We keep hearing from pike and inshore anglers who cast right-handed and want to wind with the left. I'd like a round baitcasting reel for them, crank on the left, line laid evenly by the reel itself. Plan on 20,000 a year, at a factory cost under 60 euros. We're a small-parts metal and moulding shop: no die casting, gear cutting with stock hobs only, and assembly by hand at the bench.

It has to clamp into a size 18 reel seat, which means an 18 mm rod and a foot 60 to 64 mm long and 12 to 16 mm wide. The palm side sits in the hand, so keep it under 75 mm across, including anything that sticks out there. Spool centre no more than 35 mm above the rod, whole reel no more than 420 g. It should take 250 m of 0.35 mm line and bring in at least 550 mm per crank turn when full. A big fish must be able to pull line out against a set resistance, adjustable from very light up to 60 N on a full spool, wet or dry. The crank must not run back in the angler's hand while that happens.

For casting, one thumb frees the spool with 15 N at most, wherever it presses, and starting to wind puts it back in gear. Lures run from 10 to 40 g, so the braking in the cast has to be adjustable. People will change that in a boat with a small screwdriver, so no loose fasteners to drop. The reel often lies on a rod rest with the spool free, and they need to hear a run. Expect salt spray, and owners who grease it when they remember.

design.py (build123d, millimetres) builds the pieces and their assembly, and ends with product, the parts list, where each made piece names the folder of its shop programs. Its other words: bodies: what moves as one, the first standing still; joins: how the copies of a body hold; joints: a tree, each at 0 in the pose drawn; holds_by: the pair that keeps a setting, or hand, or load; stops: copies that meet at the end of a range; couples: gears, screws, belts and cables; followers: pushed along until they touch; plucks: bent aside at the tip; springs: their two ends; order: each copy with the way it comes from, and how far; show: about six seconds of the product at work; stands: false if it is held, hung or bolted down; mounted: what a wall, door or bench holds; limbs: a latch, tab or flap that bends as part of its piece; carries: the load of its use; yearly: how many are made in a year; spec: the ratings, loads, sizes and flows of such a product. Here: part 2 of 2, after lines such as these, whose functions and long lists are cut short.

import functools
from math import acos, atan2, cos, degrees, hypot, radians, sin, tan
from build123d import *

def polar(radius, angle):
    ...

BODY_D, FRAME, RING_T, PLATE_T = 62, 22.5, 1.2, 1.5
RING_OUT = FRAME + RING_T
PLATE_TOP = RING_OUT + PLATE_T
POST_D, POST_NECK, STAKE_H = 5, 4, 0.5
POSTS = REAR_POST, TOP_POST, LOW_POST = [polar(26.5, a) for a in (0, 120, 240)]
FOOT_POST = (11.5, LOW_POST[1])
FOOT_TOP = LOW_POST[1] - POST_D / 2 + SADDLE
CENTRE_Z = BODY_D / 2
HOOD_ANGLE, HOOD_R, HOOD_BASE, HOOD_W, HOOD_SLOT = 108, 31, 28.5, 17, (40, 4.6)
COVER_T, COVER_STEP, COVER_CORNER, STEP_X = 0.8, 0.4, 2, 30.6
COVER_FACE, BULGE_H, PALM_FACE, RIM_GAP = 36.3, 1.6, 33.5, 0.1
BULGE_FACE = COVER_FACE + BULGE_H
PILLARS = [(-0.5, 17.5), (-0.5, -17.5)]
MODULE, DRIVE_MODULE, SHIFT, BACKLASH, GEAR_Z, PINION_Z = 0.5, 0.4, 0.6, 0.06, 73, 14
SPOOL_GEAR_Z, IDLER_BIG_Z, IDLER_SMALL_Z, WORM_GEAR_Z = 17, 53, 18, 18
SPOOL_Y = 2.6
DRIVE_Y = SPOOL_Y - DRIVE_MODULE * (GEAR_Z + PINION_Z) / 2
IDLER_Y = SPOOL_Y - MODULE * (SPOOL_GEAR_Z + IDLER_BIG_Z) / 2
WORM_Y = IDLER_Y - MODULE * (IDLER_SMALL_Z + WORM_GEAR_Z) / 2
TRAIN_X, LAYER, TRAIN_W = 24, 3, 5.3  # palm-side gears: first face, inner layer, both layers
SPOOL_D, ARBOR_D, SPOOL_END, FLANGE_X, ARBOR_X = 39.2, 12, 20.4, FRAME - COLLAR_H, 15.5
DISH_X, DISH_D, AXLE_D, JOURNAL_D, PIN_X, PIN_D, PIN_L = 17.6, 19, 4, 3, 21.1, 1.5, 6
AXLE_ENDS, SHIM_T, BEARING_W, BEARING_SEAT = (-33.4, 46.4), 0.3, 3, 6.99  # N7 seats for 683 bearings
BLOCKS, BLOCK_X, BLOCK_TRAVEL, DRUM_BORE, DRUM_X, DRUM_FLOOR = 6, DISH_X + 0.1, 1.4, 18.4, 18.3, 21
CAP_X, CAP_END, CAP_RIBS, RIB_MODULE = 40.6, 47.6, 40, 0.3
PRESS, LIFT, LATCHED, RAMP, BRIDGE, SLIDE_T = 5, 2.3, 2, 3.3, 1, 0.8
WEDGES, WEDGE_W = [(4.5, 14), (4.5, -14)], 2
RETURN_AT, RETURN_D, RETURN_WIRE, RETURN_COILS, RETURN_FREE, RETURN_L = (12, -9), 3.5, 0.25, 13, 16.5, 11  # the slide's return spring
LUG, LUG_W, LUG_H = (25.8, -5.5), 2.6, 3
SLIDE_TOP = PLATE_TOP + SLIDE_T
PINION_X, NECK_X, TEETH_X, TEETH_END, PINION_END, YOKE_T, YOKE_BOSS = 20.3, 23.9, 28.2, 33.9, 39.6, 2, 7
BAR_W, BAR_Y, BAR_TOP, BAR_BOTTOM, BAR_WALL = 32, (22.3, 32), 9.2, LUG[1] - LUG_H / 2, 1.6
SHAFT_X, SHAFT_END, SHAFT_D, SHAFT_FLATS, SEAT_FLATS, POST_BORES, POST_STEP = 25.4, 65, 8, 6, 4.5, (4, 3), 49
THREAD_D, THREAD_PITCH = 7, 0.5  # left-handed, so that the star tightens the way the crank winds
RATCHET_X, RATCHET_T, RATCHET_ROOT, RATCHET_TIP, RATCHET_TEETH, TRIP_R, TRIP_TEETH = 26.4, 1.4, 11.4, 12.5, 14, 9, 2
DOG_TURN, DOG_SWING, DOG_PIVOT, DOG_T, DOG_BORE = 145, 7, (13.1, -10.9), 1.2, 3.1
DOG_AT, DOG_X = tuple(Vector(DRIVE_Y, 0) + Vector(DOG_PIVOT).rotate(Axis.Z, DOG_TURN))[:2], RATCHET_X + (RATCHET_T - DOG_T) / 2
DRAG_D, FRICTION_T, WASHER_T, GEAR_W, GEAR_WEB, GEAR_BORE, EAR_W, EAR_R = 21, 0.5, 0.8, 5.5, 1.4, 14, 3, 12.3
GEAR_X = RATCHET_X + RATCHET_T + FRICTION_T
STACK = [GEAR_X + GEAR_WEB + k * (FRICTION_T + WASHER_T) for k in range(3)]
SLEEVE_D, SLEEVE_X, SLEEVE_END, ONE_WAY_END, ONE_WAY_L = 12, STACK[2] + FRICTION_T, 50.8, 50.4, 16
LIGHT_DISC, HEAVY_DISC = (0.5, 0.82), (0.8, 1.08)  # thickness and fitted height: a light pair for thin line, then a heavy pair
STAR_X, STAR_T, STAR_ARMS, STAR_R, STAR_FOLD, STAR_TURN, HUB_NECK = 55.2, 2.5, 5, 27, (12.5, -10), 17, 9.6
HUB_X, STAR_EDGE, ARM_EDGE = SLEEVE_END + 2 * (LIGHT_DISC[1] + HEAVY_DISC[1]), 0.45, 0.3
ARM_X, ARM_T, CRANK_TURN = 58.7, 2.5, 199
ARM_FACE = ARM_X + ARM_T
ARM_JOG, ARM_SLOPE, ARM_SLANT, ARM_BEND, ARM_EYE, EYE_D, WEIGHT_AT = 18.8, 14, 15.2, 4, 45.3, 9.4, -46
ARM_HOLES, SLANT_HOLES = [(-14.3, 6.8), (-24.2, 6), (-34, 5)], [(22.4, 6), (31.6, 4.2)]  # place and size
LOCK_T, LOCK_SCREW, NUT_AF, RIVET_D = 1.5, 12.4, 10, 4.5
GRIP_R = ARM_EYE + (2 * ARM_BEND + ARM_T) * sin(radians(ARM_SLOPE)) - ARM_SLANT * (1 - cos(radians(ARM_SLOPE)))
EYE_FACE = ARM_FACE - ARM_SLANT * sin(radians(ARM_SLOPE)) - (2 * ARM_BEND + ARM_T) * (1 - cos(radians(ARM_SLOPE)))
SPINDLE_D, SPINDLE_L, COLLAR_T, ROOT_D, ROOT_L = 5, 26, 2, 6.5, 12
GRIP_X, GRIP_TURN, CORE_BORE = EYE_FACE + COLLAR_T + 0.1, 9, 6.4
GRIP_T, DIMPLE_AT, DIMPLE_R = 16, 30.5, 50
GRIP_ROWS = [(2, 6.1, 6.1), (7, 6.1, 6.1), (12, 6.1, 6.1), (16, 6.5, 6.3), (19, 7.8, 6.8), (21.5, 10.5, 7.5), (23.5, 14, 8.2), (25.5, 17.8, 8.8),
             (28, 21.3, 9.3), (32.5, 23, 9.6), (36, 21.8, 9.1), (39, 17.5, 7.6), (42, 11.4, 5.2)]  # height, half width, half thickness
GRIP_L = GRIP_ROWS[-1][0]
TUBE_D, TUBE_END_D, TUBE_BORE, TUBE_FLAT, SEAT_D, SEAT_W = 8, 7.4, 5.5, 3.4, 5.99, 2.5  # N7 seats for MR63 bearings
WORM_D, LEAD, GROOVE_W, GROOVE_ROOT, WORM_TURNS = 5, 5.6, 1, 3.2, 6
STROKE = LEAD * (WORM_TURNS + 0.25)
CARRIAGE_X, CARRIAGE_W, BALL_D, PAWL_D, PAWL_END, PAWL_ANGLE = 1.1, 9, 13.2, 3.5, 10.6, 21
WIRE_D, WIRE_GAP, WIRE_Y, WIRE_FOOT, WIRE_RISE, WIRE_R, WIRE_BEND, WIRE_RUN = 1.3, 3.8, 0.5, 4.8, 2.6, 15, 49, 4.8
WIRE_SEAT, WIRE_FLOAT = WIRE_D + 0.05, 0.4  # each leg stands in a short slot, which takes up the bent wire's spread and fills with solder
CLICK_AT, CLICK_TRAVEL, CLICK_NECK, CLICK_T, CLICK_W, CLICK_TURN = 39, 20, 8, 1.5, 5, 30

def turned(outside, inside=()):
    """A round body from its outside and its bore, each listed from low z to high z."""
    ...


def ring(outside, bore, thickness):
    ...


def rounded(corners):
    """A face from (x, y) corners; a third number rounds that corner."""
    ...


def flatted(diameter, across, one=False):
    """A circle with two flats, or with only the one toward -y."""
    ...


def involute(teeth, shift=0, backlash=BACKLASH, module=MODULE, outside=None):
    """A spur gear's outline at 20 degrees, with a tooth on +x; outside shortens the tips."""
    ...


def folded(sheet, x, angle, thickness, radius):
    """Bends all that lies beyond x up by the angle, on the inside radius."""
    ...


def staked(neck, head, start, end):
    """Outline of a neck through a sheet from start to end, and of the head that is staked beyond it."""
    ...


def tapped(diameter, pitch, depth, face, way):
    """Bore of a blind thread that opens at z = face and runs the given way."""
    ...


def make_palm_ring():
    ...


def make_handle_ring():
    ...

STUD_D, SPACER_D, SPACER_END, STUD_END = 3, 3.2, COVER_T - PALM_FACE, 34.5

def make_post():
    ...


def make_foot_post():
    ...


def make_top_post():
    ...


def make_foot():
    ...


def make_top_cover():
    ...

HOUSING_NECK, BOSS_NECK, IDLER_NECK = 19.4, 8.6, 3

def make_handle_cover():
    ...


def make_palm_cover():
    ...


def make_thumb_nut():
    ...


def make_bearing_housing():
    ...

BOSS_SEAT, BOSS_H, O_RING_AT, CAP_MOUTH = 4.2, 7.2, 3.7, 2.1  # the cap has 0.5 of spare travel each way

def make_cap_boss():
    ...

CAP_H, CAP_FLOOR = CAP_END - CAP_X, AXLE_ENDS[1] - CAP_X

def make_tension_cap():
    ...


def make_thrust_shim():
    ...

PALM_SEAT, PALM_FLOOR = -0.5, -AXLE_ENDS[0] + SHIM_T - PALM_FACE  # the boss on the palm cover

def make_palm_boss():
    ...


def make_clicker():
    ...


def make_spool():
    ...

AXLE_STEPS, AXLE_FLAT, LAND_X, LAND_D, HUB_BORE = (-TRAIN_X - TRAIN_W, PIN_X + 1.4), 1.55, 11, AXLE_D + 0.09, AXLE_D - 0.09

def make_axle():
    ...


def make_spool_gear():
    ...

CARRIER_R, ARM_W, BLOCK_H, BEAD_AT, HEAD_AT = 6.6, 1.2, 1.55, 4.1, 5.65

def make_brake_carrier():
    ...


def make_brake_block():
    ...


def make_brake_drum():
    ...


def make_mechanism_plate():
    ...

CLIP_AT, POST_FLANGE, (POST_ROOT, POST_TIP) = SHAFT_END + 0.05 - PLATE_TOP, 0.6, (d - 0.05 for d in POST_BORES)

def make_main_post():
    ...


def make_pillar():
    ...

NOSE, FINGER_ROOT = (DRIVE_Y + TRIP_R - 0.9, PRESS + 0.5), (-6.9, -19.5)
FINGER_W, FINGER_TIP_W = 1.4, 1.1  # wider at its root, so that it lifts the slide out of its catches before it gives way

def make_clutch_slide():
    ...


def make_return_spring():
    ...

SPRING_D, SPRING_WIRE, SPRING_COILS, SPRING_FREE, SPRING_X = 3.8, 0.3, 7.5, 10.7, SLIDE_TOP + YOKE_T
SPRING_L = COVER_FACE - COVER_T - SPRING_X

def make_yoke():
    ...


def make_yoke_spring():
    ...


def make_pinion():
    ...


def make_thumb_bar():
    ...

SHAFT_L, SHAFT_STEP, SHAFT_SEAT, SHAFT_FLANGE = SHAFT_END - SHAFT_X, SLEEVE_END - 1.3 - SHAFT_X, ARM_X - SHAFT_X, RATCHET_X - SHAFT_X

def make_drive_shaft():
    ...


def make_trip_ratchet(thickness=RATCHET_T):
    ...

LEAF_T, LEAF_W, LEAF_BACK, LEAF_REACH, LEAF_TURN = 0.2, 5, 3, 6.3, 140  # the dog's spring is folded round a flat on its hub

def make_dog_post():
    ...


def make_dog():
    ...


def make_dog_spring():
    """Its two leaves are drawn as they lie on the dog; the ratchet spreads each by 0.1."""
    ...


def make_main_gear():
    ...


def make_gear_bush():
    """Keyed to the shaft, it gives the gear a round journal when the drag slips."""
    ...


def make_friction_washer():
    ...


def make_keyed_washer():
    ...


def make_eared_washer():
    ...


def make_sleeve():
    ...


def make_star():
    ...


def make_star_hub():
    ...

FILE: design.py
def arm_plan():
    with BuildSketch() as plan:
        add(rounded([(WEIGHT_AT, -EYE_D / 2), (0, -8.3, 30), (ARM_EYE, -3.2), (ARM_EYE, 3.2), (0, 8.3, 30), (WEIGHT_AT, EYE_D / 2)]))
        with Locations((WEIGHT_AT, 0), (ARM_EYE, 0)):
            Circle(EYE_D / 2)
        fillet(plan.vertices().filter_by(lambda v: ARM_EYE - 5 < v.X < ARM_EYE), 1.5)
        add(flatted(THREAD_D + 0.05, SEAT_FLATS + 0.05), mode=Mode.SUBTRACT)
        for x, diameter in [*ARM_HOLES, (WEIGHT_AT, RIVET_D + 0.05), (ARM_EYE, RIVET_D + 0.05)]:
            with Locations((x, 0)):
                Circle(diameter / 2, mode=Mode.SUBTRACT)
    return plan.face()


def arm_blank():
    with BuildPart() as blank:
        extrude(arm_plan(), amount=ARM_T)
        fillet([edge for face in blank.faces().filter_by(Plane.XY) for edge in face.outer_wire().edges()], ARM_EDGE)
    return blank.part

def slant_hole(place):
    """Mouth and way in of a hole in the arm's slanted part."""
    way = Vector(-sin(radians(ARM_SLOPE)), 0, -cos(radians(ARM_SLOPE)))
    return Vector(ARM_JOG, 0, -ARM_BEND) - way * (ARM_BEND + ARM_T) + Vector(-way.Z, 0, way.X) * (place - ARM_JOG - 1.3), way


def make_crank_arm():
    with BuildPart() as arm:
        add(folded(folded(arm_blank(), ARM_JOG + ARM_SLANT, ARM_SLOPE, ARM_T, ARM_BEND), ARM_JOG, -ARM_SLOPE, ARM_T, ARM_BEND))
        for place, diameter in SLANT_HOLES:
            mouth, way = slant_hole(place)
            with Locations(Plane(mouth, z_dir=-way)):
                Hole(diameter / 2, 2 * ARM_T)
        with Locations((LOCK_SCREW, 0)):  # M2.5
            Hole(1.25)
    return arm.part


NUT_HEX, NUT_H, NUT_THREAD = 2.4, 6.2, 4.7
NUT_OUT = [(11.6, 0), (11.6, NUT_HEX, 0.5), (9.2, NUT_HEX), (9.2, NUT_H, 0.4), (0, NUT_H)]
NUT_IN = [(THREAD_D, 0), (THREAD_D, NUT_THREAD), (THREAD_D - THREAD_PITCH, NUT_THREAD), (THREAD_D - THREAD_PITCH, NUT_H - 0.7), (0, NUT_H - 0.7)]


def make_cap_nut():
    with BuildPart() as nut:
        add(turned(NUT_OUT, NUT_IN))
        with BuildSketch():
            RegularPolygon(NUT_AF / 2, 6, major_radius=False)
        extrude(amount=NUT_H, mode=Mode.INTERSECT)
    return nut.part


LOCK_PLAN = [(-7, -5.8, 1), (0, -7.7, 12), (14.5, -5.4, 1), (17, 0, 9), (14.5, 5.4, 1), (0, 7.7, 12), (-7, 5.8, 1), (-9, 0, 12)]


def make_lock_plate():
    with BuildPart() as plate:
        with BuildSketch():
            add(rounded(LOCK_PLAN))
            for turn in (0, 30):  # twelve points
                RegularPolygon(NUT_AF / 2 + 0.08, 6, major_radius=False, rotation=turn, mode=Mode.SUBTRACT)
            with Locations((LOCK_SCREW, 0)):
                Circle(1.35, mode=Mode.SUBTRACT)
        extrude(amount=LOCK_T)
    return plate.part


WEIGHT_TAIL = [(0, -ARM_T - STAKE_H), *staked(RIVET_D, 6, 0, -ARM_T), (13.8, 0)]
WEIGHT_SIDE = [(17.8, 2, 2), (13.2, 9.5, 20), (9.8, 10.6, 2)]  # diameter, height, and the radius that leads there


def make_counterweight():
    with BuildPart() as weight:
        with BuildSketch(Plane.XZ):
            with BuildLine():
                last = Polyline((0, WEIGHT_SIDE[-1][1]), *[(d / 2, z) for d, z in WEIGHT_TAIL])
                for d, z, radius in WEIGHT_SIDE:
                    last = RadiusArc(last @ 1, (d / 2, z), -radius)
                Line(last @ 1, (0, z))
            make_face()
        revolve(axis=Axis.Z)
    return weight.part


SPINDLE_OUT = [(0, -ARM_T - COLLAR_T - STAKE_H), *staked(RIVET_D, 6, 0, -ARM_T - COLLAR_T), (EYE_D, 0), (EYE_D, COLLAR_T, 0.2), (ROOT_D, COLLAR_T),
               (ROOT_D, COLLAR_T + ROOT_L), (SPINDLE_D, COLLAR_T + ROOT_L + 1), (SPINDLE_D, SPINDLE_L, 0.2)]  # thicker where it bends most
SPINDLE_IN = tapped(2.5, 0.45, 6.5, SPINDLE_L, -1)


def make_grip_spindle():
    return turned(SPINDLE_OUT, SPINDLE_IN)


def make_spindle_washer():
    return ring(EYE_D, RIVET_D + 0.05, COLLAR_T)


CORE_STEP, CORE_L, PADDLE_AT, PADDLE_W, LIP_D = SPINDLE_L - COLLAR_T - 0.3, GRIP_L - 2, 32, 36, 5.8
CORE_IN = [(ROOT_D + 0.42, 0), (ROOT_D + 0.2, ROOT_L + 0.3), (SPINDLE_D + 0.4, ROOT_L + 1.3), (SPINDLE_D + 0.2, CORE_STEP), (CORE_BORE - 0.2, CORE_STEP), (CORE_BORE + 0.15, CORE_L)]


@functools.cache
def core_form():
    """The grip's core without its bore."""
    with BuildPart() as core:
        add(turned([(0, 0), (11.8, 0, 0.4), (11.8, GRIP_ROWS[0][0]), (9.4, GRIP_ROWS[0][0]), (9.4, CORE_L), (0, CORE_L)]))
        with BuildSketch(Plane.XZ), Locations((0, PADDLE_AT)):  # paddle
            Ellipse(PADDLE_W / 2, 6)
            with GridLocations(20, 0, 2, 1):
                Circle(2, mode=Mode.SUBTRACT)
        extrude(amount=2, both=True)
    return core.part


def make_grip_core():
    with BuildPart() as core:
        add(core_form())
        add(turned([(0, 0), *CORE_IN, (0, CORE_L)]), mode=Mode.SUBTRACT)
    return core.part


def oval(rows):
    with BuildPart() as body:
        for height, half_width, half_thickness in rows:
            with BuildSketch(Plane.XY.offset(height)):
                Ellipse(half_width + 0.01, half_thickness)
        loft()
    return body.part


@functools.cache
def grip_form():
    with BuildPart() as grip:
        add(oval(GRIP_ROWS))
        with Locations(*[(0, side * (GRIP_T / 2 + DIMPLE_R), DIMPLE_AT) for side in (1, -1)]):  # dimples for thumb and finger
            Cylinder(DIMPLE_R, 60, rotation=(0, 90, 0), mode=Mode.SUBTRACT)
    return grip.part


def make_grip():
    with BuildPart() as grip:
        add(grip_form())
        add(core_form(), mode=Mode.SUBTRACT)
        Hole(LIP_D / 2)  # the cap's barb snaps under this lip
    return grip.part


DOME_ROWS = [(0, 11.2, 5), (1, 9.7, 4.5), (2, 7, 3.4), (2.7, 3.5, 1.8), (2.9, 1.4, 0.9)]
PLUG_OUT = [(0, 0), (LIP_D, 0), (LIP_D, CORE_L - GRIP_L), (LIP_D + 0.64, CORE_L - GRIP_L), (LIP_D + 0.6, -2.5), (LIP_D - 0.4, -4), (0, -4)]
PLUG_IN = [(0, -4), (3.8, -4), (3.6, 0.8), (0, 0.8)]


def make_grip_cap():
    with BuildPart() as cap:
        add(oval(DOME_ROWS))
        add(turned(PLUG_OUT))
        add(turned(PLUG_IN), mode=Mode.SUBTRACT)
        Hole(0.5)  # oil hole
    return cap.part


# ---- Levelwind

TUBE_OUT = [(TUBE_END_D, -RING_OUT), (TUBE_END_D, -FRAME), (TUBE_D, -FRAME), (TUBE_D, RING_OUT)]  # the mechanism plate keeps it in
TUBE_IN = [(SEAT_D, -RING_OUT), (SEAT_D, SEAT_W - RING_OUT), (TUBE_BORE, SEAT_W - RING_OUT), (TUBE_BORE, RING_OUT - SEAT_W), (SEAT_D, RING_OUT - SEAT_W), (SEAT_D, RING_OUT)]
TUBE_SLOT = (STROKE + 5, 4)


def make_worm_tube():
    with BuildPart() as tube:
        add(turned(TUBE_OUT, TUBE_IN))
        with BuildSketch(Plane.XZ):  # open below for the pawl
            SlotOverall(*TUBE_SLOT, rotation=90)
        extrude(amount=TUBE_D, mode=Mode.SUBTRACT)
        with Locations((0, -TUBE_FLAT, -FRAME - 1)):  # flat that keys it to the palm ring
            Box(6, 1, 2, align=(Align.CENTER, Align.MAX, Align.CENTER), mode=Mode.SUBTRACT)
    return tube.part


WORM_BODY, WORM_END, WORM_FLAT, WORM_CLIP = RING_OUT - SEAT_W - 0.3, -TRAIN_X - LAYER + 0.3, 1, RING_OUT + 0.05
WORM_OUT = [(0, WORM_END), (JOURNAL_D, WORM_END, 0.2), (JOURNAL_D, -WORM_BODY), (WORM_D, -WORM_BODY, 0.3), (WORM_D, WORM_BODY, 0.3), (JOURNAL_D, WORM_BODY),
            (JOURNAL_D, WORM_CLIP), (1.9, WORM_CLIP), (1.9, WORM_CLIP + 0.55), (JOURNAL_D, WORM_CLIP + 0.55), (JOURNAL_D, WORM_CLIP + 1.45), (0, WORM_CLIP + 1.45)]
GROOVE_END = [(0.125, LEAD / 4), (0.125, 3 * LEAD / 4)]  # turns and lead: flatter at the ends, where the pawl swings round
GROOVE_RUNS = [*GROOVE_END, *[(1, LEAD)] * WORM_TURNS, *GROOVE_END[::-1]]


def groove(turns, lead, left):
    with BuildPart() as cut:
        with BuildSketch(Plane.XZ), Locations((GROOVE_ROOT / 2 + 0.02 * left, 0)):
            Rectangle(WORM_D - GROOVE_ROOT, GROOVE_W, align=(Align.MIN, Align.CENTER))
        sweep(path=Edge.make_helix(lead, lead * turns, WORM_D / 2, lefthand=left), is_frenet=True)
    return cut.part


def make_worm():
    with BuildPart() as worm:
        add(turned(WORM_OUT))
        for way in (1, -1):  # the right-hand groove and the left-hand one meet at both ends
            z, angle = -STROKE / 2, 0
            for turns, lead in GROOVE_RUNS:
                add(Pos(0, 0, z) * Rot(0, 0, angle) * groove(turns, lead, way < 0), mode=Mode.SUBTRACT, clean=False)
                z, angle = z + turns * lead, angle + way * 360 * turns
        with Locations((0, -WORM_FLAT, -RING_OUT - 0.05)):
            Box(4, 1, 4, align=(Align.CENTER, Align.MAX, Align.MAX), mode=Mode.SUBTRACT)
    return worm.part


WORM_GEAR_BORE, IDLER_BORE = JOURNAL_D - 0.08, 3.1
WORM_GEAR_W = LAYER - 0.7  # leaves room for the gate's stub under the idler's large gear


def make_worm_gear():
    with BuildPart() as gear:
        extrude(involute(WORM_GEAR_Z, backlash=0.08), amount=WORM_GEAR_W)
        with BuildSketch():  # thrust face against the bearing
            Circle(2.35)
        extrude(amount=RING_OUT + 0.05 - TRAIN_X)
        extrude(flatted(WORM_GEAR_BORE, 2 * WORM_FLAT, one=True), amount=LAYER, both=True, mode=Mode.SUBTRACT)
    return gear.part


def make_idler():
    with BuildPart() as idler:
        extrude(involute(IDLER_SMALL_Z, backlash=0.08), amount=LAYER)
        with BuildSketch(Plane.XY.offset(LAYER)):
            add(involute(IDLER_BIG_Z, backlash=0.08))
        extrude(amount=TRAIN_W - LAYER)
        Hole(IDLER_BORE / 2)
    return idler.part


IDLER_FOOT, IDLER_PIN = TRAIN_X - 0.05 - PALM_FACE, IDLER_BORE - 0.15
IDLER_POST_OUT = [(0, IDLER_FOOT - 1.6), (IDLER_PIN, IDLER_FOOT - 1.6, 0.2), (IDLER_PIN, IDLER_FOOT - 0.55), (1.9, IDLER_FOOT - 0.55), (1.9, IDLER_FOOT), (IDLER_PIN, IDLER_FOOT),
                  (IDLER_PIN, IDLER_FOOT + TRAIN_W + 0.15), (6, IDLER_FOOT + TRAIN_W + 0.15), (6, -COVER_T), *staked(IDLER_NECK, 4, -COVER_T, 0), (0, STAKE_H)]


def make_idler_post():
    return turned(IDLER_POST_OUT)


CARRIAGE_TOP, BOSS_D, SPIGOT_D, SPIGOT_Z, SPIGOT_END, RUN_OUT, FACE_AT = 7.2, 7.2, 6, -5.4, -9.2, 1.2, 5


def make_carriage():
    with BuildPart() as carriage:
        Sphere(BALL_D / 2)
        split(bisect_by=Plane.XY.offset(SPIGOT_Z))
        add(turned([(0, SPIGOT_END), (SPIGOT_D, SPIGOT_END, 0.35), (SPIGOT_D, 0), (BOSS_D, 0), (BOSS_D, CARRIAGE_TOP, 0.3), (0, CARRIAGE_TOP)]))
        Box(CARRIAGE_W, 2 * FACE_AT, 30, mode=Mode.INTERSECT)  # the rear flat clears the collars at the ends of the stroke
        with Locations(Plane.YZ):
            Hole(TUBE_D / 2 + 0.05)
        Cylinder(PAWL_D / 2, BALL_D, align=(Align.CENTER, Align.CENTER, Align.MAX), mode=Mode.SUBTRACT)
        with BuildSketch(Plane.XY.offset(WIRE_FOOT)), Locations((0, WIRE_Y)), GridLocations(WIRE_GAP, 0, 2, 1):
            SlotCenterToCenter(WIRE_FLOAT, WIRE_SEAT)
        extrude(amount=CARRIAGE_TOP - WIRE_FOOT, mode=Mode.SUBTRACT)
    return carriage.part

def make_line_guide():
    dy, dz = polar(1, 90 - WIRE_BEND)
    knee = Vector(0, WIRE_R * (1 - dz), WIRE_RISE + WIRE_R * dy)
    top, side = knee + Vector(0, dy, dz) * WIRE_RUN, Vector(WIRE_GAP / 2, 0, 0)
    with BuildPart() as guide:
        with BuildLine():
            for s in (side, -side):
                leg = Line(s, s + Vector(0, 0, WIRE_RISE))
                TangentArc(leg @ 1, knee + s, tangent=(0, 0, 1))
                Line(knee + s, top + s)
            TangentArc(top + side, top - side, tangent=(0, dy, dz))
        with BuildSketch(), Locations(side):
            Circle(WIRE_D / 2)
        sweep()
    return guide.part


BLADE_T, BLADE_H, PAWL_L = 0.7, 1, PAWL_END - GROOVE_ROOT / 2 - 0.1  # the blade swivels in the worm's groove
BLADE = [(side * t / 2, side * y) for side in (1, -1) for t, y in ((0.2, -PAWL_D / 2), (BLADE_T, -1.2), (BLADE_T, 1.2), (0.2, PAWL_D / 2))]  # pointed, to pass the crossings
PAWL_OUT = [(0, 0), (PAWL_D - 0.06, 0, 0.2), (PAWL_D - 0.06, PAWL_L), (0, PAWL_L)]


def make_pawl():
    with BuildPart() as pawl:
        add(turned(PAWL_OUT))
        with BuildSketch(Plane.XY.offset(PAWL_L)):
            Circle(PAWL_D)
            Polygon(*BLADE, align=None, mode=Mode.SUBTRACT)
        extrude(amount=-BLADE_H, mode=Mode.SUBTRACT)
    return pawl.part


PAWL_CAP_FLOOR, PAWL_CAP_H, PAWL_CAP_SLOT = PAWL_END + SPIGOT_Z + 0.05, 6.4, (1, 0.6)
PAWL_CAP_OUT = [(7.6, 0, 0.2), (7.6, PAWL_CAP_H, 0.6), (0, PAWL_CAP_H)]
PAWL_CAP_IN = [(SPIGOT_D + 0.3, 0), (SPIGOT_D + 0.3, RUN_OUT + 0.1), (SPIGOT_D, RUN_OUT + 0.1), (SPIGOT_D, PAWL_CAP_FLOOR - 0.75), (SPIGOT_D - 0.5, PAWL_CAP_FLOOR - 0.75), (SPIGOT_D - 0.5, PAWL_CAP_FLOOR), (0, PAWL_CAP_FLOOR)]


def make_pawl_cap():
    with BuildPart() as cap:
        add(turned(PAWL_CAP_OUT, PAWL_CAP_IN))
        with Locations((0, 0, PAWL_CAP_H)):  # screwdriver slot
            Box(10, PAWL_CAP_SLOT[0], 2 * PAWL_CAP_SLOT[1], mode=Mode.SUBTRACT)
    return cap.part


# ---- Bought parts

def make_screw(d, length, head, high):
    with BuildPart() as screw:
        with BuildSketch(Plane.XZ):
            add(rounded([(0, -length), (0.38 * d, -length), (d / 2, 0.12 * d - length), (d / 2, 0), (head / 2, 0), (head / 2, high, 0.55 * high), (0, high)]))
        revolve(axis=Axis.Z)
        with BuildSketch(Plane.XY.offset(high)):  # cross recess
            Rectangle(0.55 * head, 0.22 * d)
            Rectangle(0.22 * d, 0.55 * head)
        extrude(amount=-0.6 * high, mode=Mode.SUBTRACT)
    return screw.part

def make_clip(groove_d, outside, thickness):
    with BuildPart() as clip:
        add(ring(outside, groove_d, thickness))
        Box(0.85 * groove_d, outside, 3, align=(Align.CENTER, Align.MIN, Align.CENTER), mode=Mode.SUBTRACT)
    return clip.part


def make_clutch_pin():
    """Drawn 0.05 over its hole, into which it springs."""
    return turned([(PIN_D + 0.05, 0, 0.15), (PIN_D + 0.05, PIN_L, 0.15)], [(0.8, 0), (0.8, PIN_L)])


def make_o_ring():
    with BuildPart() as seal:
        Torus(4.5, 0.5)
    return seal.part


def make_disc_spring(thickness, height):
    return turned([(7.2, 0), (14, height - thickness), (14, height), (7.2, thickness)])


WAVE_X, WAVE_T = STAR_X + STAR_T, 0.1


def make_wave_washer():
    """One bow, pressed from 2.2 high; it keeps a slack star from spinning."""
    wave = (ARM_X - WAVE_X - WAVE_T) / 2
    rims = [Edge.make_spline([(*polar(r, a), (r / 7) ** 2 * wave * (1 + cos(radians(2 * a)))) for a in range(0, 360, 10)], periodic=True) for r in (3.7, 7)]
    with BuildPart() as washer:
        extrude(Face.make_surface_from_curves(*rims), amount=WAVE_T, dir=(0, 0, 1))
    return washer.part


def point(x, y=0, z=0):
    return [x, y, CENTRE_Z + z]


def at(x, y=0, z=0, turn=0):
    """A piece's z along +x."""
    return Location(Plane(point(x, y, z), x_dir=(0, 1, 0), z_dir=(1, 0, 0))) * Rot(0, 0, turn)


def back(x, y=0, z=0, turn=0):
    """A piece's z along -x."""
    return at(x, y, z, turn) * Rot(180, 0, 0)


def on_crank(x, along=0, turn=CRANK_TURN):
    y, z = polar(along, CRANK_TURN)
    return at(x, DRIVE_Y + y, z, turn)


def return_end(down):
    return point(PLATE_TOP + SLIDE_T / 2, RETURN_AT[0], RETURN_AT[1] - down)


WORM_TURN = -90 - 360 * (CARRIAGE_X / LEAD + WORM_TURNS / 2 + 0.25)  # the right-hand groove lies over the pawl

if __name__ == "__main__":
    post, pillar, nut, spring, block, shim = make_post(), make_pillar(), make_thumb_nut(), make_yoke_spring(), make_brake_block(), make_thrust_shim()
    friction, light_disc, heavy_disc = make_friction_washer(), make_disc_spring(*LIGHT_DISC), make_disc_spring(*HEAVY_DISC)
    cover_screw, palm_screw, clip = make_screw(2.5, 5, 5, 2.1), make_screw(2, 5, 4, 1.6), make_clip(1.9, 4.5, 0.5)
    spool_inner, spool_outer, worm_inner, worm_outer = ring(4.3, 3, BEARING_W), ring(7, 4.4, BEARING_W), ring(4, 3, SEAT_W), ring(6, 4.8, SEAT_W)
    spool_seats = [at(-PALM_SEAT - PALM_FACE, SPOOL_Y), at(BULGE_FACE + BOSS_SEAT, SPOOL_Y)]
    worm_seats = [at(-RING_OUT, WORM_Y), back(RING_OUT, WORM_Y)]
    carriage = Pos(point(CARRIAGE_X, WORM_Y))
    assembly = Compound(children=[
        at(-RING_OUT) * make_palm_ring(),  # Palm ring-1
        back(RING_OUT) * make_handle_ring(),  # Handle ring-1
        *[at(0, *p) * post for p in (REAR_POST, LOW_POST)],  # Post
        at(0, *TOP_POST, 270 - WIRE_BEND) * make_top_post(),  # Top post-1
        at(0, *FOOT_POST) * make_foot_post(),  # Foot post-1
        Pos(point(0, 0, FOOT_TOP)) * make_foot(),  # Foot-1
        Pos(point(0, *polar(HOOD_BASE, HOOD_ANGLE))) * Rot(HOOD_ANGLE - 90, 0, 0) * make_top_cover(),  # Top cover-1
        back(-RING_OUT) * make_palm_cover(),  # Palm cover-1
        back(-PALM_FACE, SPOOL_Y) * make_palm_boss(),  # Palm boss-1
        *[back(-PALM_FACE, *p) * palm_screw for p in POSTS],  # Palm screw
        back(-RING_OUT - 0.1, turn=CLICK_TURN) * make_clicker(),  # Clicker-1
        at(PLATE_TOP) * make_handle_cover(),  # Handle cover-1
        at(BULGE_FACE, DRIVE_Y) * make_bearing_housing(),  # Bearing housing-1
        at(BULGE_FACE, SPOOL_Y) * make_cap_boss(),  # Cap boss-1
        at(BULGE_FACE + O_RING_AT, SPOOL_Y) * make_o_ring(),  # O-ring-1
        at(CAP_X, SPOOL_Y) * make_tension_cap(),  # Tension cap-1
        *[place * shim for place in (back(AXLE_ENDS[0], SPOOL_Y), at(AXLE_ENDS[1], SPOOL_Y))],  # Thrust shim
        *[at(COVER_FACE, *p, turn) * nut for p, turn in zip(POSTS, (120, 20, 60))],  # Thumb nut
        *[at(COVER_FACE, *p) * cover_screw for p in PILLARS],  # Cover screw
        at(0, SPOOL_Y) * make_spool(),  # Spool-1
        at(0, SPOOL_Y) * make_axle(),  # Axle-1
        Pos(point(PIN_X, SPOOL_Y, -PIN_L / 2)) * make_clutch_pin(),  # Clutch pin-1
        at(AXLE_STEPS[0], SPOOL_Y) * make_spool_gear(),  # Spool gear-1
        *[place * spool_inner for place in spool_seats],  # Spool bearing inner
        *[place * spool_outer for place in spool_seats],  # Spool bearing outer
        at(DISH_X, SPOOL_Y) * make_brake_carrier(),  # Brake carrier-1
        *[at(BLOCK_X, SPOOL_Y, 0, 360 * k / BLOCKS) * block for k in range(BLOCKS)],  # Brake block
        at(RING_OUT, SPOOL_Y) * make_brake_drum(),  # Brake drum-1
        at(RING_OUT) * make_mechanism_plate(),  # Mechanism plate-1
        at(PLATE_TOP, DRIVE_Y) * make_main_post(),  # Main post-1
        *[at(PLATE_TOP, *p) * pillar for p in PILLARS],  # Pillar
        at(PLATE_TOP) * make_clutch_slide(),  # Clutch slide-1
        Pos(return_end(RETURN_L)) * make_return_spring(),  # Return spring-1
        Pos(point(0, 0, BAR_BOTTOM)) * make_thumb_bar(),  # Thumb bar-1
        at(SLIDE_TOP) * make_yoke(),  # Yoke-1
        *[at(SPRING_X, *p) * spring for p in WEDGES],  # Yoke spring
        at(PINION_X, SPOOL_Y) * make_pinion(),  # Pinion-1
        on_crank(SHAFT_X) * make_drive_shaft(),  # Drive shaft-1
        at(PLATE_TOP + CLIP_AT + 0.02, DRIVE_Y) * clip,  # Shaft clip-1
        on_crank(RATCHET_X) * make_trip_ratchet(),  # Trip ratchet-1
        at(PLATE_TOP, *DOG_AT) * make_dog_post(),  # Dog post-1
        at(DOG_X, *DOG_AT, DOG_TURN - DOG_SWING + LEAF_TURN) * make_dog_spring(),  # Dog spring-1
        at(DOG_X, *DOG_AT, DOG_TURN - DOG_SWING) * make_dog(),  # Dog-1
        on_crank(GEAR_X - FRICTION_T) * make_gear_bush(),  # Gear bush-1
        at(GEAR_X, DRIVE_Y, 0, 180) * make_main_gear(),  # Main gear-1
        *[at(x, DRIVE_Y) * friction for x in (GEAR_X - FRICTION_T, *STACK)],  # Friction washer
        on_crank(STACK[0] + FRICTION_T) * make_keyed_washer(),  # Keyed washer-1
        at(STACK[1] + FRICTION_T, DRIVE_Y) * make_eared_washer(),  # Eared washer-1
        on_crank(SLEEVE_X) * make_sleeve(),  # Sleeve-1
        back(ONE_WAY_END, DRIVE_Y) * ring(18, 17, ONE_WAY_L),  # One-way bearing cup-1
        back(ONE_WAY_END - 0.5, DRIVE_Y) * ring(16.9, SLEEVE_D, ONE_WAY_L - 1),  # One-way bearing rollers-1
        *[place * light_disc for place in (at(SLEEVE_END, DRIVE_Y), back(SLEEVE_END + 2 * LIGHT_DISC[1], DRIVE_Y))],  # Light disc spring
        *[place * heavy_disc for place in (at(HUB_X - 2 * HEAVY_DISC[1], DRIVE_Y), back(HUB_X, DRIVE_Y))],  # Disc spring
        at(STAR_X, DRIVE_Y) * make_star_hub(),  # Star hub-1
        at(STAR_X, DRIVE_Y, 0, STAR_TURN) * make_star(),  # Star-1
        on_crank(WAVE_X) * make_wave_washer(),  # Wave washer-1
        on_crank(ARM_X) * make_crank_arm(),  # Crank arm-1
        on_crank(ARM_FACE) * make_cap_nut(),  # Cap nut-1
        on_crank(ARM_FACE) * make_lock_plate(),  # Lock plate-1
        on_crank(ARM_FACE + LOCK_T, LOCK_SCREW) * make_screw(2.5, 4, 5, 2.1),  # Lock screw-1
        on_crank(ARM_FACE, WEIGHT_AT) * make_counterweight(),  # Counterweight-1
        on_crank(EYE_FACE, GRIP_R) * make_grip_spindle(),  # Grip spindle-1
        on_crank(EYE_FACE - ARM_T - COLLAR_T, GRIP_R) * make_spindle_washer(),  # Spindle washer-1
        on_crank(GRIP_X, GRIP_R, GRIP_TURN) * make_grip_core(),  # Grip core-1
        on_crank(GRIP_X, GRIP_R, GRIP_TURN) * make_grip(),  # Grip-1
        on_crank(GRIP_X + GRIP_L, GRIP_R, GRIP_TURN) * make_grip_cap(),  # Grip cap-1
        on_crank(EYE_FACE + SPINDLE_L, GRIP_R) * ring(6, 2.7, 0.5),  # Grip washer-1
        on_crank(EYE_FACE + SPINDLE_L + 0.5, GRIP_R) * make_screw(2.5, 6, 5, 2.1),  # Grip screw-1
        at(0, WORM_Y) * make_worm_tube(),  # Worm tube-1
        at(0, WORM_Y, 0, WORM_TURN) * make_worm(),  # Worm-1
        *[place * worm_inner for place in worm_seats],  # Worm bearing inner
        *[place * worm_outer for place in worm_seats],  # Worm bearing outer
        at(WORM_CLIP + 0.02, WORM_Y) * clip,  # Worm clip-1
        back(-TRAIN_X, WORM_Y, 0, WORM_TURN + 180) * make_worm_gear(),  # Worm gear-1
        back(-TRAIN_X, IDLER_Y) * make_idler(),  # Idler-1
        back(-PALM_FACE, IDLER_Y) * make_idler_post(),  # Idler post-1
        at(0.07 - TRAIN_X, IDLER_Y) * clip,  # Idler clip-1
        carriage * make_carriage(),  # Carriage-1
        carriage * Pos(0, WIRE_Y, WIRE_FOOT) * make_line_guide(),  # Line guide-1
        carriage * Pos(0, 0, -PAWL_END) * Rot(0, 0, -PAWL_ANGLE) * make_pawl(),  # Pawl-1
        carriage * Pos(0, 0, SPIGOT_Z) * Rot(180, 0, 0) * make_pawl_cap(),  # Pawl cap-1
    ])

# Gunmetal is anodised on aluminium; on brass and steel it is black nickel, which the plans call nickel
CHROME, GUNMETAL, BLUE, DARK = "chrome", "#6d6b64 metal", "#7f8cb0 metal", "#444643 plastic"
MADE = {
    ("brass C260", GUNMETAL): ["Palm ring", "Handle ring", "Mechanism plate"],
    ("brass C260", CHROME): ["Top post", "Palm boss", "Cap boss", "Star hub", "Lock plate", "Counterweight", "Thumb nut"],
    ("brass C260", "nickel"): ["Spindle washer"],
    ("brass C260", "brass"): ["Brake drum", "Pillar", "Idler post"],
    ("brass C360", CHROME): ["Tension cap", "Worm tube", "Worm"],
    ("brass C360", "nickel"): ["Carriage", "Pawl cap"],
    ("aluminium 5052-H32", BLUE): ["Palm cover", "Handle cover"],
    ("aluminium 5052-H32", GUNMETAL): ["Star"],
    ("aluminium 6061-T6", GUNMETAL): ["Spool"],
    ("stainless steel 304", CHROME): ["Post", "Foot post", "Foot", "Bearing housing"],  # polished as bright as chrome, not plated
    ("stainless steel 316", CHROME): ["Top cover"],  # polished likewise; it lies between brass rings in salt spray
    ("stainless steel 303", CHROME): ["Cap nut"],  # polished likewise; it bears on the stainless crank arm
    ("stainless steel 304", "stainless steel"): ["Main post", "Dog post", "Grip spindle", "Yoke spring", "Return spring"],  # cold drawn
    ("stainless spring steel 301", "stainless steel"): ["Keyed washer", "Eared washer", "Clutch slide"],
    ("stainless steel 304", "gold"): ["Line guide"],
    ("stainless steel 420", "stainless steel"): ["Axle", "Sleeve", "Pawl", "Pinion", "Main gear", "Drive shaft", "Trip ratchet", "Dog"],  # hardened
    ("stainless steel 420", GUNMETAL): ["Crank arm"],
    ("phosphor bronze", "bronze"): ["Thrust shim", "Dog spring"],
    ("sintered bronze", "bronze"): ["Gear bush"],
    ("fabric", "black fabric"): ["Friction washer"],  # resin-bonded woven carbon, run dry
    ("ABS", CHROME): ["Grip cap"],
    ("acetal (POM)", "white plastic"): ["Spool gear", "Idler", "Worm gear", "Yoke", "Brake block"],
    ("acetal (POM)", DARK): ["Clicker"],
    ("PA6", "white plastic"): ["Brake carrier"],
    ("PA6-GF30", DARK): ["Thumb bar", "Grip core"],  # the thumb bar's grade also holds PTFE, to slide dry
    ("TPE", DARK): ["Grip"],
}
STAINLESS = {"material": "stainless steel 420", "finish": "stainless steel"}
SPRINGY = {"material": "stainless spring steel 301", "finish": "stainless steel", "flexible": True}
SPOOL_BEARING, WORM_BEARING = {"bought": "BEARING 683"} | STAINLESS, {"bought": "ball bearing MR63, 3 x 6 x 2.5, stainless"} | STAINLESS
ONE_WAY = {"bought": "one-way roller bearing HF1216, 12 x 18 x 16", "material": "bearing steel 100Cr6", "finish": "bright steel"}
PIECES = {name: {"folder": name.lower().replace(" ", "_"), "material": material, "finish": finish} for (material, finish), names in MADE.items() for name in names}
for name in "Post", "Top post", "Foot post", "Palm boss", "Bearing housing", "Cap boss", "Star hub", "Counterweight", "Brake drum", "Pillar", "Idler post", "Main post", "Dog post", "Grip spindle", "Thumb nut":
    PIECES[name]["set"] = True
PIECES["Dog spring"]["flexible"] = True
for name, male, d, pitch, start, end in [
        ("Post", True, 3, 0.5, STUD_END, STUD_END - 6), ("Top post", True, 3, 0.5, STUD_END, STUD_END - 6), ("Thumb nut", False, 3, 0.5, -6, -1),
        ("Cap boss", True, 10, 0.5, BOSS_H, O_RING_AT + 0.65), ("Tension cap", False, 10, 0.5, CAP_MOUTH, CAP_FLOOR - 0.75),
        ("Drive shaft", True, THREAD_D, THREAD_PITCH, SHAFT_L, SHAFT_STEP + 1.5), ("Star hub", False, THREAD_D, THREAD_PITCH, HUB_X - STAR_X, STAR_T),
        ("Cap nut", False, THREAD_D, THREAD_PITCH, 0, NUT_THREAD),
        ("Carriage", True, SPIGOT_D, 0.5, SPIGOT_END, SPIGOT_Z - RUN_OUT), ("Pawl cap", False, SPIGOT_D, 0.5, RUN_OUT + 0.1, PAWL_CAP_FLOOR - 0.75)]:
    PIECES[name]["threads"] = [{"male": male, "d": d, "pitch": pitch, "from": [0, 0, start], "to": [0, 0, end]}]

X, PLUS, MINUS, UP, DOWN = [1, 0, 0], [1, 0, 0], [-1, 0, 0], [0, 0, 1], [0, 0, -1]

RATIO = GEAR_Z / PINION_Z
DRAG_PULL, WINDING_PULL = 67, 20  # newtons on the line
DRAG_TORQUE, GRIP_AT = DRAG_PULL * SPOOL_D / 2 * RATIO, (DRIVE_Y + polar(GRIP_R, CRANK_TURN)[0], polar(GRIP_R, CRANK_TURN)[1])


def copies(name, count=1):
    return [f"{name}-{k + 1}" for k in range(count)]


def put(names, way=None, travel=None):
    """A step of the assembly; a name without a number is the first copy."""
    step = {"put": [n if n[0] == "@" or n[-1].isdigit() else n + "-1" for n in names.split(", ")]}
    return step | ({"from": way, "travel": travel} if way else {})


def hinge(name, y, z=0, on="frame", **more):
    return {"name": name, "type": "hinge", "on": on, "moves": name, "at": point(0, y, z), "axis": X, **more}


def toward(angle):
    return [0, *polar(1, angle)]


def radial(k):
    return toward(360 * k / BLOCKS)


BLOCK_LEGS = [{"name": f"block {k + 1} {name} leg", "of": f"Brake block-{k + 1}", "box": [[3, side * 1.25 - 0.75, -1], [CARRIER_R, side * 1.25 + 0.75, 2]], "axis": [-side, 0, 0], "range": [0, 3.5],
               "at": list((at(BLOCK_X, SPOOL_Y, 0, 360 * k / BLOCKS) * Pos(CARRIER_R, side * 1.45)).position)} for k in range(BLOCKS) for name, side in (("left", 1), ("right", -1))]

product = {
    "name": "Round baitcasting reel",
    "yearly": 20000,
    "stands": False,
    "mounted": ["Foot-1"],

    "pieces": PIECES | {
        "Palm screw": {"bought": "ISO7045 M2x5", "finish": "stainless steel"}, "Cover screw": {"bought": "ISO7045 M2.5x5", "finish": "stainless steel"},
        "Lock screw": {"bought": "ISO7045 M2.5x4, nylon patch", "finish": "stainless steel"}, "Grip screw": {"bought": "ISO7045 M2.5x6, nylon patch", "finish": "stainless steel"},
        "Grip washer": {"bought": "ISO7089 M2.5", "finish": "stainless steel"}, "Clutch pin": {"bought": "coiled spring pin ISO 8750, 1.5 x 6, stainless"} | STAINLESS,
        "O-ring": {"bought": "ORING 8x1", "material": "rubber NBR"},
        "Shaft clip": {"bought": "DIN6799 1.9"} | STAINLESS, "Worm clip": {"bought": "DIN6799 1.9"} | STAINLESS, "Idler clip": {"bought": "DIN6799 1.9"} | STAINLESS,
        "Spool bearing inner": SPOOL_BEARING, "Spool bearing outer": SPOOL_BEARING, "Worm bearing inner": WORM_BEARING, "Worm bearing outer": WORM_BEARING,
        "One-way bearing cup": ONE_WAY, "One-way bearing rollers": ONE_WAY,
        "Disc spring": {"bought": "disc spring DIN 2093 A, 14 x 7.2 x 0.8, 1.1 high, 797 N"} | SPRINGY,
        "Light disc spring": {"bought": "disc spring DIN 2093 B, 14 x 7.2 x 0.5, 0.9 high, 279 N"} | SPRINGY,
        "Wave washer": {"bought": "curved spring washer 7.4 x 14 x 0.1, 2.2 high, 4 N"} | SPRINGY,
    },
    "bodies": {
        "frame": ["Palm ring-1"],
        # Spring washers and friction washers are not keyed, and turn with whichever neighbour grips better
        "crank": ["Drive shaft-1", "Trip ratchet-1", "Gear bush-1", "Keyed washer-1", "Sleeve-1", "One-way bearing rollers-1", *copies("Light disc spring", 2), *copies("Disc spring", 2),
                  "Wave washer-1", "Crank arm-1", "Cap nut-1", "Lock plate-1", "Lock screw-1", "Counterweight-1", "Grip spindle-1", "Spindle washer-1", "Grip washer-1", "Grip screw-1"],
        "gear": ["Main gear-1", "Eared washer-1", *copies("Friction washer", 4)],
        "dog": ["Dog-1", "Dog spring-1"],
        "star": ["Star-1", "Star hub-1"],
        "grip": ["Grip core-1", "Grip-1", "Grip cap-1"],
        "pinion": ["Pinion-1"],
        "spool": ["Spool-1", "Axle-1", "Clutch pin-1", "Spool gear-1", "Brake carrier-1", *copies("Spool bearing inner", 2)],
        **{f"block {k + 1}": [f"Brake block-{k + 1}"] for k in range(BLOCKS)},
        "thumb": ["Thumb bar-1", "Clutch slide-1"],
        "yoke": ["Yoke-1"],
        "idler": ["Idler-1"],
        "worm": ["Worm-1", "Worm gear-1", "Worm clip-1", *copies("Worm bearing inner", 2)],
        "carriage": ["Carriage-1", "Line guide-1", "Pawl-1", "Pawl cap-1"],  # the pawl swivels in its bore at each end of the stroke
        "cap": ["Tension cap-1", "Thrust shim-2"],
        "clicker": ["Clicker-1"],
    },
    "joins": [
        *[[post, side, "stake"] for post in ("Post-1", "Post-2", "Top post-1", "Foot post-1") for side in ("Palm ring-1", "Handle ring-1")],
        ["Foot-1", "Post-2", "solder"], ["Foot-1", "Foot post-1", "solder"],  # silver-brazed by torch
        *[[name, "Mechanism plate-1", "stake"] for name in ("Brake drum-1", "Main post-1", "Dog post-1", "Pillar-1", "Pillar-2")],
        ["Bearing housing-1", "Handle cover-1", "stake"], ["Cap boss-1", "Handle cover-1", "stake"], ["Palm boss-1", "Palm cover-1", "stake"], ["Idler post-1", "Palm cover-1", "stake"],
        ["Star hub-1", "Star-1", "stake"], ["Counterweight-1", "Crank arm-1", "stake"], ["Grip spindle-1", "Spindle washer-1", "stake"],
        ["One-way bearing cup-1", "Bearing housing-1", "press"], ["Spool bearing outer-1", "Palm boss-1", "press"], ["Spool bearing outer-2", "Cap boss-1", "press"],
        *[[name, "Worm tube-1", "press"] for name in copies("Worm bearing outer", 2)],
        *[[name, "Axle-1", "press"] for name in ("Spool-1", "Clutch pin-1", "Spool gear-1", "Brake carrier-1")],
        ["Thrust shim-2", "Tension cap-1", "press"], ["Worm gear-1", "Worm-1", "press"], ["Line guide-1", "Carriage-1", "solder"], ["Grip-1", "Grip core-1", "overmould"], ["Grip cap-1", "Grip-1", "snap"],
        ["Shaft clip-1", "Main post-1", "snap"], ["Worm clip-1", "Worm-1", "snap"], ["Idler clip-1", "Idler post-1", "snap"],
        # Both screws on the crank go in dry, and are held by their nylon patch
        # The pawl cap is also set with thread locker
    ],
    "joints": [
        # It is the shaft that runs on the post, forward only, and the gear that slips on the shaft when the drag gives
        hinge("crank", DRIVE_Y, moves="gear"),
        hinge("drag", DRIVE_Y, on="gear", moves="crank", holds_by=["Friction washer-4", "Sleeve-1"]),
        hinge("dog", *DOG_AT, range=[0, DOG_SWING], holds_by=["Dog spring-1", "Trip ratchet-1"]),
        hinge("star", DRIVE_Y, on="crank", type="screw", pitch=-THREAD_PITCH, range=[-620, 750], holds_by=["Disc spring-2", "Star hub-1"]),
        hinge("grip", *GRIP_AT, on="crank", holds_by="hand"),
        {"name": "yoke", "type": "slide", "on": "frame", "moves": "yoke", "at": point(SLIDE_TOP, SPOOL_Y), "axis": X, "range": [0, LIFT]},
        hinge("pinion", SPOOL_Y, type="turn-slide", range={"slide": [0, LIFT]}),
        hinge("spool", SPOOL_Y),
        hinge("idler", IDLER_Y),
        hinge("worm", WORM_Y),
        hinge("cap", SPOOL_Y, type="screw", pitch=0.5, range=[0, 1650], after={"star": 36 - STAR_TURN}, comes_out=True, holds_by=["O-ring-1", "Tension cap-1"]),
        hinge("clicker", 0, range=[-CLICK_TRAVEL, 0], holds_by=["Clicker-1", "Top post-1"]),
        {"name": "thumb", "type": "slide", "on": "frame", "moves": "thumb", "at": point(0, *LUG), "axis": DOWN, "range": [0, PRESS], "holds_by": ["Yoke-1", "Clutch slide-1"]},
        {"name": "carriage", "type": "slide", "on": "frame", "moves": "carriage", "at": point(0, WORM_Y), "axis": X, "range": [-STROKE / 2 - CARRIAGE_X, STROKE / 2 - CARRIAGE_X]},
        # All six blocks are drawn clicked off; pulled out over its bead, a block is flung against the drum by the spool's speed
        *[{"name": f"block {k + 1}", "type": "slide", "on": "spool", "moves": f"block {k + 1}", "at": point(BLOCK_X, SPOOL_Y), "axis": radial(k), "range": [0, BLOCK_TRAVEL],
           "holds_by": [f"Brake block-{k + 1}", "Brake carrier-1"]} for k in range(BLOCKS)],
    ],
    "stops": [{"joint": "thumb", "at": travel, "between": ["Thumb bar-1", "Post-1"]} for travel in (0, PRESS)]
    + [{"joint": "clicker", "at": angle, "between": ["Clicker-1", "Palm cover-1"]} for angle in (0, -CLICK_TRAVEL)]
    + [{"joint": "dog", "at": 0, "between": ["Dog-1", "Handle cover-1"]}],
    "couples": [
        {"follows": "pinion.turn", "drive": "crank", "ratio": -RATIO, "between": ["Pinion-1", "Main gear-1"]},
        {"follows": "pinion.slide", "drive": "yoke", "ratio": 1, "between": ["Pinion-1", "Yoke-1"]},
        {"follows": "spool", "drive": "pinion.turn", "ratio": 1, "between": ["Clutch pin-1", "Pinion-1"]},  # only while the pinion is in; lifted, the spool runs free
        {"follows": "idler", "drive": "spool", "ratio": -SPOOL_GEAR_Z / IDLER_BIG_Z, "between": ["Idler-1", "Spool gear-1"]},
        {"follows": "worm", "drive": "idler", "ratio": -IDLER_SMALL_Z / WORM_GEAR_Z, "between": ["Worm gear-1", "Idler-1"]},
        {"follows": "carriage", "drive": "worm", "ratio": -LEAD / 360, "between": ["Pawl-1", "Worm-1"]},  # one way; at each end the other groove takes it back
    ],
    "followers": [{"joint": "yoke", "between": ["Yoke-1", "Clutch slide-1"], "toward": -1}, {"joint": "finger", "between": ["finger", "Trip ratchet-1"], "toward": -1},
                  {"joint": "detent", "between": ["detent", "Top post-1"], "toward": -1},
                  *[{"joint": leg["name"], "between": [leg["name"], "Brake carrier-1"], "toward": -1} for leg in BLOCK_LEGS]],
    "springs": [{"copy": f"Yoke spring-{k + 1}", "from": ["yoke", point(SPRING_X, *p)], "to": ["frame", point(SPRING_X + SPRING_L, *p)]} for k, p in enumerate(WEDGES)]
    + [{"copy": "Return spring-1", "from": ["thumb", return_end(0)], "to": ["frame", return_end(RETURN_L)]}],
    "plucks": [["Clicker-1", "Spool gear-1"]],
    "limbs": [{"name": "detent", "of": "Clicker-1", "box": [[-10.7, -25.9, -1], [8.4, -19, 4]], "at": point(-RING_OUT - 1, -3.2, 22.9), "axis": X, "range": [0, 5.5]},
              {"name": "finger", "of": "Clutch slide-1", "box": [[-8, FINGER_ROOT[1] + 1, -1], [-4, NOSE[1] + 2, 2]],
               "at": point(PLATE_TOP, FINGER_ROOT[0] + FINGER_W / 2, FINGER_ROOT[1] + 1), "axis": MINUS, "range": [0, 2.5]}, *BLOCK_LEGS],
    "order": [
        {"group": "foot", "steps": [put("Foot"), put("Post-2, Foot post", UP, 10)]},
        {"group": "bar", "steps": [put("Thumb bar"), put("Post", MINUS, 70)]},
        put("Palm ring"), put("@foot", PLUS, 15), put("Top post", PLUS, 15), put("@bar", PLUS, 15), put("Top cover", PLUS, 10), put("Handle ring", PLUS, 20),
        {"group": "carriage", "steps": [put("Carriage"), put("Line guide", UP, 10)]}, put("@carriage", toward(270 - WIRE_BEND), 30),
        {"group": "levelwind", "steps": [
            put("Worm tube"), put("Worm", PLUS, 55), put("Worm bearing inner-1, Worm bearing outer-1", MINUS, 10),
            put("Worm bearing inner-2, Worm bearing outer-2", PLUS, 10), put("Worm clip", DOWN, 8)]},
        put("@levelwind", PLUS, 65), put("Worm gear", MINUS, 10), put("Pawl", DOWN, 12), put("Pawl cap", DOWN, 8),
        {"group": "spool", "steps": [
            put("Axle"), put("Spool", MINUS, 60), put("Spool gear", MINUS, 15),
            {"group": "brake", "steps": [put("Brake carrier"), *[put(f"Brake block-{k + 1}", MINUS, 5) for k in range(BLOCKS)]]}, put("@brake", PLUS, 30), put("Clutch pin", UP, 25)]},
        put("@spool", PLUS, 70), put("Clicker", MINUS, 15),
        {"group": "palm", "steps": [
            put("Palm cover"), put("Palm boss, Idler post", PLUS, 15), put("Thrust shim", PLUS, 10), put("Spool bearing inner-1, Spool bearing outer-1", PLUS, 10), put("Idler", PLUS, 12), put("Idler clip", DOWN, 8)]},
        put("@palm", MINUS, 20), put("Palm screw-1, Palm screw-2, Palm screw-3", MINUS, 10),
        {"group": "plate", "steps": [put("Mechanism plate"), put("Brake drum", MINUS, 10), put("Main post, Dog post, Pillar-1, Pillar-2", PLUS, 10)]},
        put("@plate", PLUS, 30),
        {"group": "slide", "steps": [put("Clutch slide"), put("Return spring", DOWN, 15)]}, put("@slide", PLUS, 25),
        {"group": "clutch", "steps": [put("Yoke"), put("Pinion", [0, -1, 0], 10)]},
        put("@clutch", PLUS, 30), put("Yoke spring-1, Yoke spring-2", PLUS, 10),
        {"group": "dog", "steps": [put("Dog"), put("Dog spring", toward(DOG_TURN - DOG_SWING + LEAF_TURN + 180), 12)]},
        {"group": "ratchet", "steps": [put("Trip ratchet"), put("@dog", toward(DOG_TURN), 12)]},
        *[put(name, PLUS, 45) for name in ("Drive shaft", "@ratchet", "Gear bush", "Friction washer-1", "Main gear", "Friction washer-2", "Keyed washer", "Friction washer-3",
                                           "Eared washer", "Friction washer-4", "Sleeve")],
        {"group": "cover", "steps": [
            put("Handle cover"), put("Bearing housing, Cap boss", PLUS, 10), *[put(name, PLUS, 8) for name in copies("Thumb nut", 3)],
            put("One-way bearing cup, One-way bearing rollers", PLUS, 22),
            put("Spool bearing inner-2, Spool bearing outer-2", PLUS, 10), put("O-ring", PLUS, 8)]},
        put("@cover", PLUS, 45), put("Cover screw-1, Cover screw-2", PLUS, 10),
        {"group": "cap", "steps": [put("Tension cap"), put("Thrust shim-2", MINUS, 10)]}, put("@cap", PLUS, 10),
        *[put(name, PLUS, 20) for name in copies("Light disc spring", 2) + copies("Disc spring", 2)],
        {"group": "star", "steps": [put("Star hub"), put("Star", PLUS, 10)]}, put("@star", PLUS, 20), put("Wave washer", PLUS, 12),
        {"group": "handle", "steps": [
            put("Crank arm"), put("Counterweight, Grip spindle", PLUS, 10), put("Spindle washer", MINUS, 6),
            {"group": "grip", "steps": [put("Grip core"), put("Grip", PLUS, 45)]}, put("@grip", PLUS, 30),  # the grip is moulded round its core, not slid on
            put("Grip washer", PLUS, 25), put("Grip screw", PLUS, 30), put("Grip cap", PLUS, 8)]},
        put("@handle", PLUS, 12), put("Shaft clip", DOWN, 8), put("Cap nut", PLUS, 10), put("Lock plate", PLUS, 10), put("Lock screw", PLUS, 8),
    ],
    "show": [{"move": {"star": 240}, "seconds": 0.8}, {"move": {"crank": 420, "grip": -420}, "seconds": 2.5, "steady": True}, {"move": {"thumb": PRESS}, "seconds": 0.8},
             {"move": {"crank": 427, "grip": -427}, "seconds": 0.4}, {"move": {"crank": 457, "grip": -457, "thumb": 0}, "seconds": 0.4}, {"move": {"crank": 600, "grip": -600}, "seconds": 1.1}],
    "carries": [{"on": ["Spool-1"], "newtons": DRAG_PULL, "way": [0, -1, 0]}],
    "spec": {"grams": 400,
             "work": [{"drive": "thumb", "by": "finger", "out": "yoke", "travel": LIFT},
                      {"drive": "crank", "by": "hand", "out": "spool", "travel": 360 * RATIO, "newtons": WINDING_PULL * SPOOL_D / 2}],
             "loads": [{"on": "Spool-1", "newtons": DRAG_PULL, "way": [0, -1, 0], "at": point(0, SPOOL_Y, ARBOR_D / 2)},
                       {"on": "Grip-1", "newtons": DRAG_TORQUE / GRIP_R, "way": toward(CRANK_TURN + 90), "at": point(GRIP_X + PADDLE_AT, *GRIP_AT)},
                       {"joint": "crank", "newton_metres": DRAG_TORQUE / 1000}, {"joint": "thumb", "newtons": 80}, {"on": "Top cover-1", "newtons": 50}]},
}
